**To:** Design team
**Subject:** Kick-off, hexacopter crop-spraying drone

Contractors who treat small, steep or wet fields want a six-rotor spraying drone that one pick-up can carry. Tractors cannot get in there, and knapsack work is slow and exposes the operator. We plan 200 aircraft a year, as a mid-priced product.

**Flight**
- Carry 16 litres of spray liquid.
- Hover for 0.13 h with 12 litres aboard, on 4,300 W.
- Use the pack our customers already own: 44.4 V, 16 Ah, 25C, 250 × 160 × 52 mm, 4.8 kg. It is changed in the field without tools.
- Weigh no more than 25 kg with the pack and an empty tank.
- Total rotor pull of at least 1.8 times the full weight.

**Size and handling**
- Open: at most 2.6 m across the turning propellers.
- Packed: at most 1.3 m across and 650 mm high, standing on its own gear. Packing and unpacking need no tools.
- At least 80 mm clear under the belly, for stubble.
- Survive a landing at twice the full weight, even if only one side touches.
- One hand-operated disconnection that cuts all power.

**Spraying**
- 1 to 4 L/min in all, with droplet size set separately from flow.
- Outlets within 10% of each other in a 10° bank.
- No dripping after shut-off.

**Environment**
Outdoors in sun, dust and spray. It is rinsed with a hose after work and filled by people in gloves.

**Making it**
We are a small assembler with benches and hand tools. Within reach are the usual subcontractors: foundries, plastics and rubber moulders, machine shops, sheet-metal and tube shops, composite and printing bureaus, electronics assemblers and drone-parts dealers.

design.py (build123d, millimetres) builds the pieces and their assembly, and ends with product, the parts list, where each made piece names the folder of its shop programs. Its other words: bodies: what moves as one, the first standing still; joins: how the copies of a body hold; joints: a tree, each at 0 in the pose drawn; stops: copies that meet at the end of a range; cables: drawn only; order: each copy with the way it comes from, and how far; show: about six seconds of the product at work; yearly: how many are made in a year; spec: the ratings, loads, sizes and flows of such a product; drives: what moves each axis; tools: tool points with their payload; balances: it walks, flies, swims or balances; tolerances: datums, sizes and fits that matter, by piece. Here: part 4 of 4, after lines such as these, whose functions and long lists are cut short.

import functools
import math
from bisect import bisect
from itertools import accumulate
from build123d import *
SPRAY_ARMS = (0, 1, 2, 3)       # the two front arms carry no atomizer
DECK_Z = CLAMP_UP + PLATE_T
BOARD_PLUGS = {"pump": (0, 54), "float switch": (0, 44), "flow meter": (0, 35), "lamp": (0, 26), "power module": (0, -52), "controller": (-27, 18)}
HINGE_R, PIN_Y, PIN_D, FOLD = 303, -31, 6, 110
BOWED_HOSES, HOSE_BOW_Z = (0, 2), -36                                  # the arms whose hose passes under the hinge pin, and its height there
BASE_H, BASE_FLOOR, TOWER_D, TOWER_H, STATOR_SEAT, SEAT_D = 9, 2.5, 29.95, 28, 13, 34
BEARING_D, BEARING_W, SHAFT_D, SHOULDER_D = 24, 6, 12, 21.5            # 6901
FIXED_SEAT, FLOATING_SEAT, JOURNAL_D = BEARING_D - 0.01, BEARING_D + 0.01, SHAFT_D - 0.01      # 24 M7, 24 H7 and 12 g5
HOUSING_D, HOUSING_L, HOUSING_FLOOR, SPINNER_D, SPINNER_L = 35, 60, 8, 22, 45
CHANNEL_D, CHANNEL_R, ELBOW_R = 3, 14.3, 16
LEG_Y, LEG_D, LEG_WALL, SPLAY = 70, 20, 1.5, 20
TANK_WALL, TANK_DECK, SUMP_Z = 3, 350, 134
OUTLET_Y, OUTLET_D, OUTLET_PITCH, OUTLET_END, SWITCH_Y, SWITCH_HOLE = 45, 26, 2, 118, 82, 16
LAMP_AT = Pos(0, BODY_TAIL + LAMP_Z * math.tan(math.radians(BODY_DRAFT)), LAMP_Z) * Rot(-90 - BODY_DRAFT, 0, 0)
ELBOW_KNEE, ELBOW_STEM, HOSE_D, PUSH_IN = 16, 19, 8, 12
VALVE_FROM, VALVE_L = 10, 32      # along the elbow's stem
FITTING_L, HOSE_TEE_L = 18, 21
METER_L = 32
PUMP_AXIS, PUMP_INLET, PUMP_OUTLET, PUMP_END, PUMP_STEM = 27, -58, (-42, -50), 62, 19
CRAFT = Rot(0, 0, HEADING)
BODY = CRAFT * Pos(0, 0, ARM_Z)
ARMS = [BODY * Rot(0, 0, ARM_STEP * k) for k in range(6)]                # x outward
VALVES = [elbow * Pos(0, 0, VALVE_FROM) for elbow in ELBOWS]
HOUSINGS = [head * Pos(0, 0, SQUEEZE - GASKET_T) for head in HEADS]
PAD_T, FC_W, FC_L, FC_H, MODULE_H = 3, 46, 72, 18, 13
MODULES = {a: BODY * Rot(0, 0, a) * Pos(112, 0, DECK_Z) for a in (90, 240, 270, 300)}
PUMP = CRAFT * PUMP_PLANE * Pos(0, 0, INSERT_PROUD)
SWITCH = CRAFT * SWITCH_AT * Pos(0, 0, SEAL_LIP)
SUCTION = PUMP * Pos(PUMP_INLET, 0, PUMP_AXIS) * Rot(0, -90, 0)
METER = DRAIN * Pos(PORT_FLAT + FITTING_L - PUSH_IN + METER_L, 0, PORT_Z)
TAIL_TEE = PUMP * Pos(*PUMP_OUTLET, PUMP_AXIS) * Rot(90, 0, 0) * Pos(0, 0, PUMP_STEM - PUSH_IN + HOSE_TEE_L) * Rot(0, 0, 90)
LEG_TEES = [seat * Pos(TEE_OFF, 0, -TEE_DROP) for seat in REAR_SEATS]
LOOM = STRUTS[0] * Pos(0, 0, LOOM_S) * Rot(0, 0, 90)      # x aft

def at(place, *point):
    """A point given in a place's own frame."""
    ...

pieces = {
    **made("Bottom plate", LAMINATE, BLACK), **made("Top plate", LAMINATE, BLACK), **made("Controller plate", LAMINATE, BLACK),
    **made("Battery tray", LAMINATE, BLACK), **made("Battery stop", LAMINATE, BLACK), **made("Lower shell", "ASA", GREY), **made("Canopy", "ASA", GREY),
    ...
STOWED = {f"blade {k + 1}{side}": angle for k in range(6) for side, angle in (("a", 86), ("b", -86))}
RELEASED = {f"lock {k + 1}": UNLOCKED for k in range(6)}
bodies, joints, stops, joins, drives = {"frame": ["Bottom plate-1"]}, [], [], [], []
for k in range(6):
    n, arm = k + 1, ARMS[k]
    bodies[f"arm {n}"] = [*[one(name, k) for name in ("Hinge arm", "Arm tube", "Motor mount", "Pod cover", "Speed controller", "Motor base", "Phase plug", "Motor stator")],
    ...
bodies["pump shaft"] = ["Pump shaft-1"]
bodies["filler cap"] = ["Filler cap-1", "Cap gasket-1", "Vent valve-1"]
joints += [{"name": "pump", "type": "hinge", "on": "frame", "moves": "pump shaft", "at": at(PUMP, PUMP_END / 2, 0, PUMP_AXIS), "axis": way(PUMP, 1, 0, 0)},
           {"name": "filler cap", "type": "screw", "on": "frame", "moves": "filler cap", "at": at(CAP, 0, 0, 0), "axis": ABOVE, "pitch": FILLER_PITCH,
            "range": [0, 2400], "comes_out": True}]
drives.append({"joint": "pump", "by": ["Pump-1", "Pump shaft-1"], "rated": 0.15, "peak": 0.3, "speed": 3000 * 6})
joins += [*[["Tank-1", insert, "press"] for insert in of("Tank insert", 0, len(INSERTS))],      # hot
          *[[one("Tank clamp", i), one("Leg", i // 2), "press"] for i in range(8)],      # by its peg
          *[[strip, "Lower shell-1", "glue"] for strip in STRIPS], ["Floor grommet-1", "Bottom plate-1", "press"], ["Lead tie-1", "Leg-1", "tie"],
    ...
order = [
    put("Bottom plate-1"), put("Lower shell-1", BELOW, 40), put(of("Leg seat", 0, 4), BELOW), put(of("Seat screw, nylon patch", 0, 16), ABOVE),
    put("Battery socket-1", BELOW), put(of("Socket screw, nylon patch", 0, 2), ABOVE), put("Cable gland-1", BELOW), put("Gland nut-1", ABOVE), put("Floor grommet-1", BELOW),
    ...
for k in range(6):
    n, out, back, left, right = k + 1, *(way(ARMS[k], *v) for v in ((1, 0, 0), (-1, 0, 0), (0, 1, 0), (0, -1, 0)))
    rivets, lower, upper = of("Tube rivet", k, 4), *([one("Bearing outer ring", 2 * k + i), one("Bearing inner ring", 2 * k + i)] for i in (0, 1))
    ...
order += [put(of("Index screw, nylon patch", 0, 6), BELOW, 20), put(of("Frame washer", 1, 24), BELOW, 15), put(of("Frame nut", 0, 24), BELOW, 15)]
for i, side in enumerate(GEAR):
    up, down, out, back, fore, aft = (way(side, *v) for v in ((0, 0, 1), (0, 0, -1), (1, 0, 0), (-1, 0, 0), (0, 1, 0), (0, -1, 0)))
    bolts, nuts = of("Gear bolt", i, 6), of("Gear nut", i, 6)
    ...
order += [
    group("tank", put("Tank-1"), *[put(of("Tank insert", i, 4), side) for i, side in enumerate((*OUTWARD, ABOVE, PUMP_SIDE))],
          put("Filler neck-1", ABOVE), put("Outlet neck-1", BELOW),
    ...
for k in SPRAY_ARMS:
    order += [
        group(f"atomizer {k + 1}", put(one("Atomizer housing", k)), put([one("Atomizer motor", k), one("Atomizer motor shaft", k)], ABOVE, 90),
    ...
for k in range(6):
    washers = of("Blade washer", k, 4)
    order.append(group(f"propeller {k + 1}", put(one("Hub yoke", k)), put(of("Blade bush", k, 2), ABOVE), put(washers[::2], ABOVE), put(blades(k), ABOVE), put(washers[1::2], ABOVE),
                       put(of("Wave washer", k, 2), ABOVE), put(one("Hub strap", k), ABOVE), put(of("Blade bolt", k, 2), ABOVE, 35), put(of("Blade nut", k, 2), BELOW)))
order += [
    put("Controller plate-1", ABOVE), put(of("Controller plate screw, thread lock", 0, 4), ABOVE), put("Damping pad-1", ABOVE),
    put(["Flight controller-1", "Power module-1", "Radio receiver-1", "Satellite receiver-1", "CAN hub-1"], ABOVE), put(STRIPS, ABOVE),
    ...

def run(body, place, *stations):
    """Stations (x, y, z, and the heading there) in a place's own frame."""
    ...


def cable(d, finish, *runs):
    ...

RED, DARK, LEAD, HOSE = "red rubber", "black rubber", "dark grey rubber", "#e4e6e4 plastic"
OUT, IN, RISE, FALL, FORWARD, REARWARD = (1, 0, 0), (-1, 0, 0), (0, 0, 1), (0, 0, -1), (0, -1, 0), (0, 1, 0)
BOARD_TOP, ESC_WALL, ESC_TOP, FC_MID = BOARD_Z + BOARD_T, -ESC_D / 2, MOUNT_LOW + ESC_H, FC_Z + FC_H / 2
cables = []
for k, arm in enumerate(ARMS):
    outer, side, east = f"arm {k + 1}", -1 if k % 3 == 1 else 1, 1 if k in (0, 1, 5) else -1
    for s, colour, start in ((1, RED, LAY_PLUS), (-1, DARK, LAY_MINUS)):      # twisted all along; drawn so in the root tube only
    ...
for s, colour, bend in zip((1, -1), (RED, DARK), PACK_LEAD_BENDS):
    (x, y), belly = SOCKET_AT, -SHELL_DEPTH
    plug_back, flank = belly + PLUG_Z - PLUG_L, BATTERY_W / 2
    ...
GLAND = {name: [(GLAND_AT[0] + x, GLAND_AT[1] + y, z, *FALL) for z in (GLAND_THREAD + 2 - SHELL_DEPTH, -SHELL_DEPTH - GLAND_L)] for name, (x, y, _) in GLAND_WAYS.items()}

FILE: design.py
def loom(aft, aside):
    """The tank's leads go sideways over the pack to a rear leg, are tied there, and pass round the tank's shoulder, clear of the pack's way."""
    return (run("frame", CRAFT, (26, 97 + aft, 420 - aside, 1, 0, -0.1), (92, 90 + aft, 420 - aside, 1, -0.1, 0)), run("frame", LOOM, (LEG_D / 2 + 2.7 + aft, aside, 0, *FALL)),
            run("frame", CRAFT, (132 + aside, 135, 356 + aft, -0.4, 1, -0.15), (100 + aside, 228 + aft, 335 + aft / 2, -0.5, 0.6, -0.7), (62 + 2 * aft + aside, 254, 275, -0.3, 0, -1)))


cables += [
    cable(4, LEAD, run("frame", BODY, (*BOARD_PLUGS["power module"], BOARD_TOP, *RISE), (0, -52, 12, *RISE), (0, -74, 32.5, *FORWARD), (0, -96, 32.5, *FORWARD))),
    cable(3, LEAD, run("frame", BODY, (0, -110, DECK_Z + MODULE_H, *RISE), (0, -97, FC_MID + 2, *REARWARD), (0, -FC_L / 2, FC_MID + 2, *REARWARD))),
    cable(3, LEAD, run("frame", BODY, (0, 110, DECK_Z + MODULE_H, *RISE), (0, 97, FC_MID + 2, *FORWARD), (0, FC_L / 2, FC_MID + 2, *FORWARD))),
    *[cable(3, LEAD, run("frame", MODULES[a], (x, 0, 9, *IN)), run("frame", BODY, (s * 13, -FC_L / 2, FC_MID + 2, *REARWARD))) for a, x, s in ((240, -15, -1), (300, -16, 1))],
    cable(3, LEAD, run("frame", MODULES[270], (4, 14, MODULE_H, *RISE)), run("frame", MODULES[300], (4, -10, MODULE_H, *FALL))),
    cable(4, LEAD, run("frame", BODY, (*BOARD_PLUGS["controller"], BOARD_TOP, *RISE), (-37, 10, FC_MID - 11, *RISE), (-FC_W / 2, 10, FC_MID + 3, *OUT))),
    cable(2.5, LEAD, run("frame", BODY * LAMP_AT, (0, 0, -12, *FALL)), run("frame", BODY, (-9, 100, -8, *FORWARD), (-7, 46, 6, *FORWARD), (*BOARD_PLUGS["lamp"], BOARD_TOP, *FALL))),
    cable(4, DARK, run("frame", BODY, (*BOARD_PLUGS["pump"], BOARD_TOP, *RISE), (0, 76, 4, *REARWARD), *GLAND["pump"]),
          *loom(0, 0), run("frame", PUMP, (50, -78, 11, *REARWARD), (50, -21, PUMP_AXIS, *REARWARD))),
    cable(2.5, LEAD, run("frame", BODY, (*BOARD_PLUGS["float switch"], BOARD_TOP, *RISE), (2, 74, 12, *REARWARD), *GLAND["float switch"]), *loom(3.6, 1.4),
          run("frame", PUMP, (60, -78, 9, 0.2, 1, 0), (72, 10, 6, *REARWARD)), run("frame", CRAFT, (25, 95, 113, -1, -0.5, 0)), run("frame", SWITCH, (0, 0, 5, *FALL))),
    cable(2.5, LEAD, run("frame", BODY, (*BOARD_PLUGS["flow meter"], BOARD_TOP, *RISE), (-2, 70, 18, *REARWARD), *GLAND["flow meter"]), *loom(3.6, -1.4),
          run("frame", PUMP, (63, -78, 8, 0.2, 1, 0), (75, 10, 6, *REARWARD)), run("frame", CRAFT, (10, 112, 118, -1, -0.15, -0.1)), run("frame", METER, (0, -17, 0, *REARWARD)))]

# Hoses are 8 x 6 polyurethane, and reach 12 deep into their fittings; drawn solid and to the mouth
# Liquid: strainer > outlet > flow meter > pump > tail tee > a tee at each rear leg > anti-drip valve > jet > atomizer, four times
# Jets and valves share the flow out whatever the craft's tilt, and shut when the pump stops: 1 to 4 L/min in all take 0.7 to 3.1 bar.
cables.append(cable(HOSE_D, HOSE, run("frame", METER, (METER_L, 0, 0, *OUT)), run("frame", CRAFT, (-122, 128, 136, 0, 1, 0.55)), run("frame", SUCTION, (0, 0, FITTING_L, *FALL))))
for s, tee, fed in zip((1, -1), LEG_TEES, ((0, 1), (3, 2))):
    cables.append(cable(HOSE_D, HOSE, run("frame", TAIL_TEE, (0, -s * HOSE_TEE_L, 0, 0, -s, 0)),
                        run("frame", CRAFT, (s * 126, 216, 268, s * 0.6, -0.6, 0.7), (s * 160, 104, 368, s * 0.1, -1, 0.55)), run("frame", tee, (0, 0, -HOSE_TEE_L, *RISE))))
    for end, k in zip((-1, 1), fed):
        # Where an arm folds away from its tee, the hose bows out under the hinge pin, and so has the length for the whole fold
        passage = (HINGE_R, PIN_Y, HOSE_BOW_Z) if k in BOWED_HOSES else (245, 0, -40)
        cables.append(cable(HOSE_D, HOSE, run("frame", tee, (0, s * end * HOSE_TEE_L, 0, 0, s * end, 0)), run("frame", ARMS[k], (*passage, *OUT)),
                            run(f"arm {k + 1}", ARMS[k], (440, 0, -34, *OUT), (710, 0, -30, *OUT)),
                            run(f"arm {k + 1}", VALVES[k], (0, 0, VALVE_L, *FALL))))

SPIN = {**{f"rotor {k + 1}": 2160 for k in range(6)}, **{f"atomizer {k + 1}": 3600 for k in SPRAY_ARMS}, "pump": 1440}
product = {
    "name": "Hexacopter crop spraying drone",
    "yearly": 200,
    "pieces": pieces, "bodies": bodies, "joins": joins, "joints": joints, "stops": stops, "drives": drives, "cables": cables, "order": order,
    "balances": True,      # it flies
    "tolerances": {"Motor base": {"features": [{"at": [d / 2, 0, z], "size": "JS7"} for d, z in ((FIXED_SEAT, BEARING_W / 2), (FLOATING_SEAT, TOWER_H - BEARING_W / 2))]},
                   "Motor shaft": {"features": [{"at": [JOURNAL_D / 2, 0, TOWER_H / 2], "size": "js5", "ra": 0.8}]}},
    "tools": [{"on": "Tank-1", "at": at(CRAFT, 0, -20, 270), "payload_kg": 16}],
    "show": [{"move": SPIN, "seconds": 3, "steady": True}, {"move": {**STOWED, **RELEASED}, "seconds": 1.2},
             {"move": {f"fold {k + 1}": FOLD for k in range(6)}, "seconds": 1.8}],
    "spec": {"grams": 20400,
             "volts": 44.4, "watts": 4300, "run_hours": 0.13, "use": "outdoor",      # hover with 12 litres: 5000 W full, 2300 W empty
             # One passage from tank to disc; these are its two ends, with pump and hoses between them
             "flows": [{"of": "water", "bar": 0, "in": at(CRAFT, 0, OUTLET_Y, SUMP_Z + 60), "out": at(METER, METER_L - 1, 0, 0), "bore": 2.5},
                       {"of": "water", "bar": 3.1, "in": at(VALVES[0], 0, 0, VALVE_L - 1), "out": at(HOUSINGS[0], -CHANNEL_R, 0, 1 - HOUSING_L), "bore": 1}]},
}
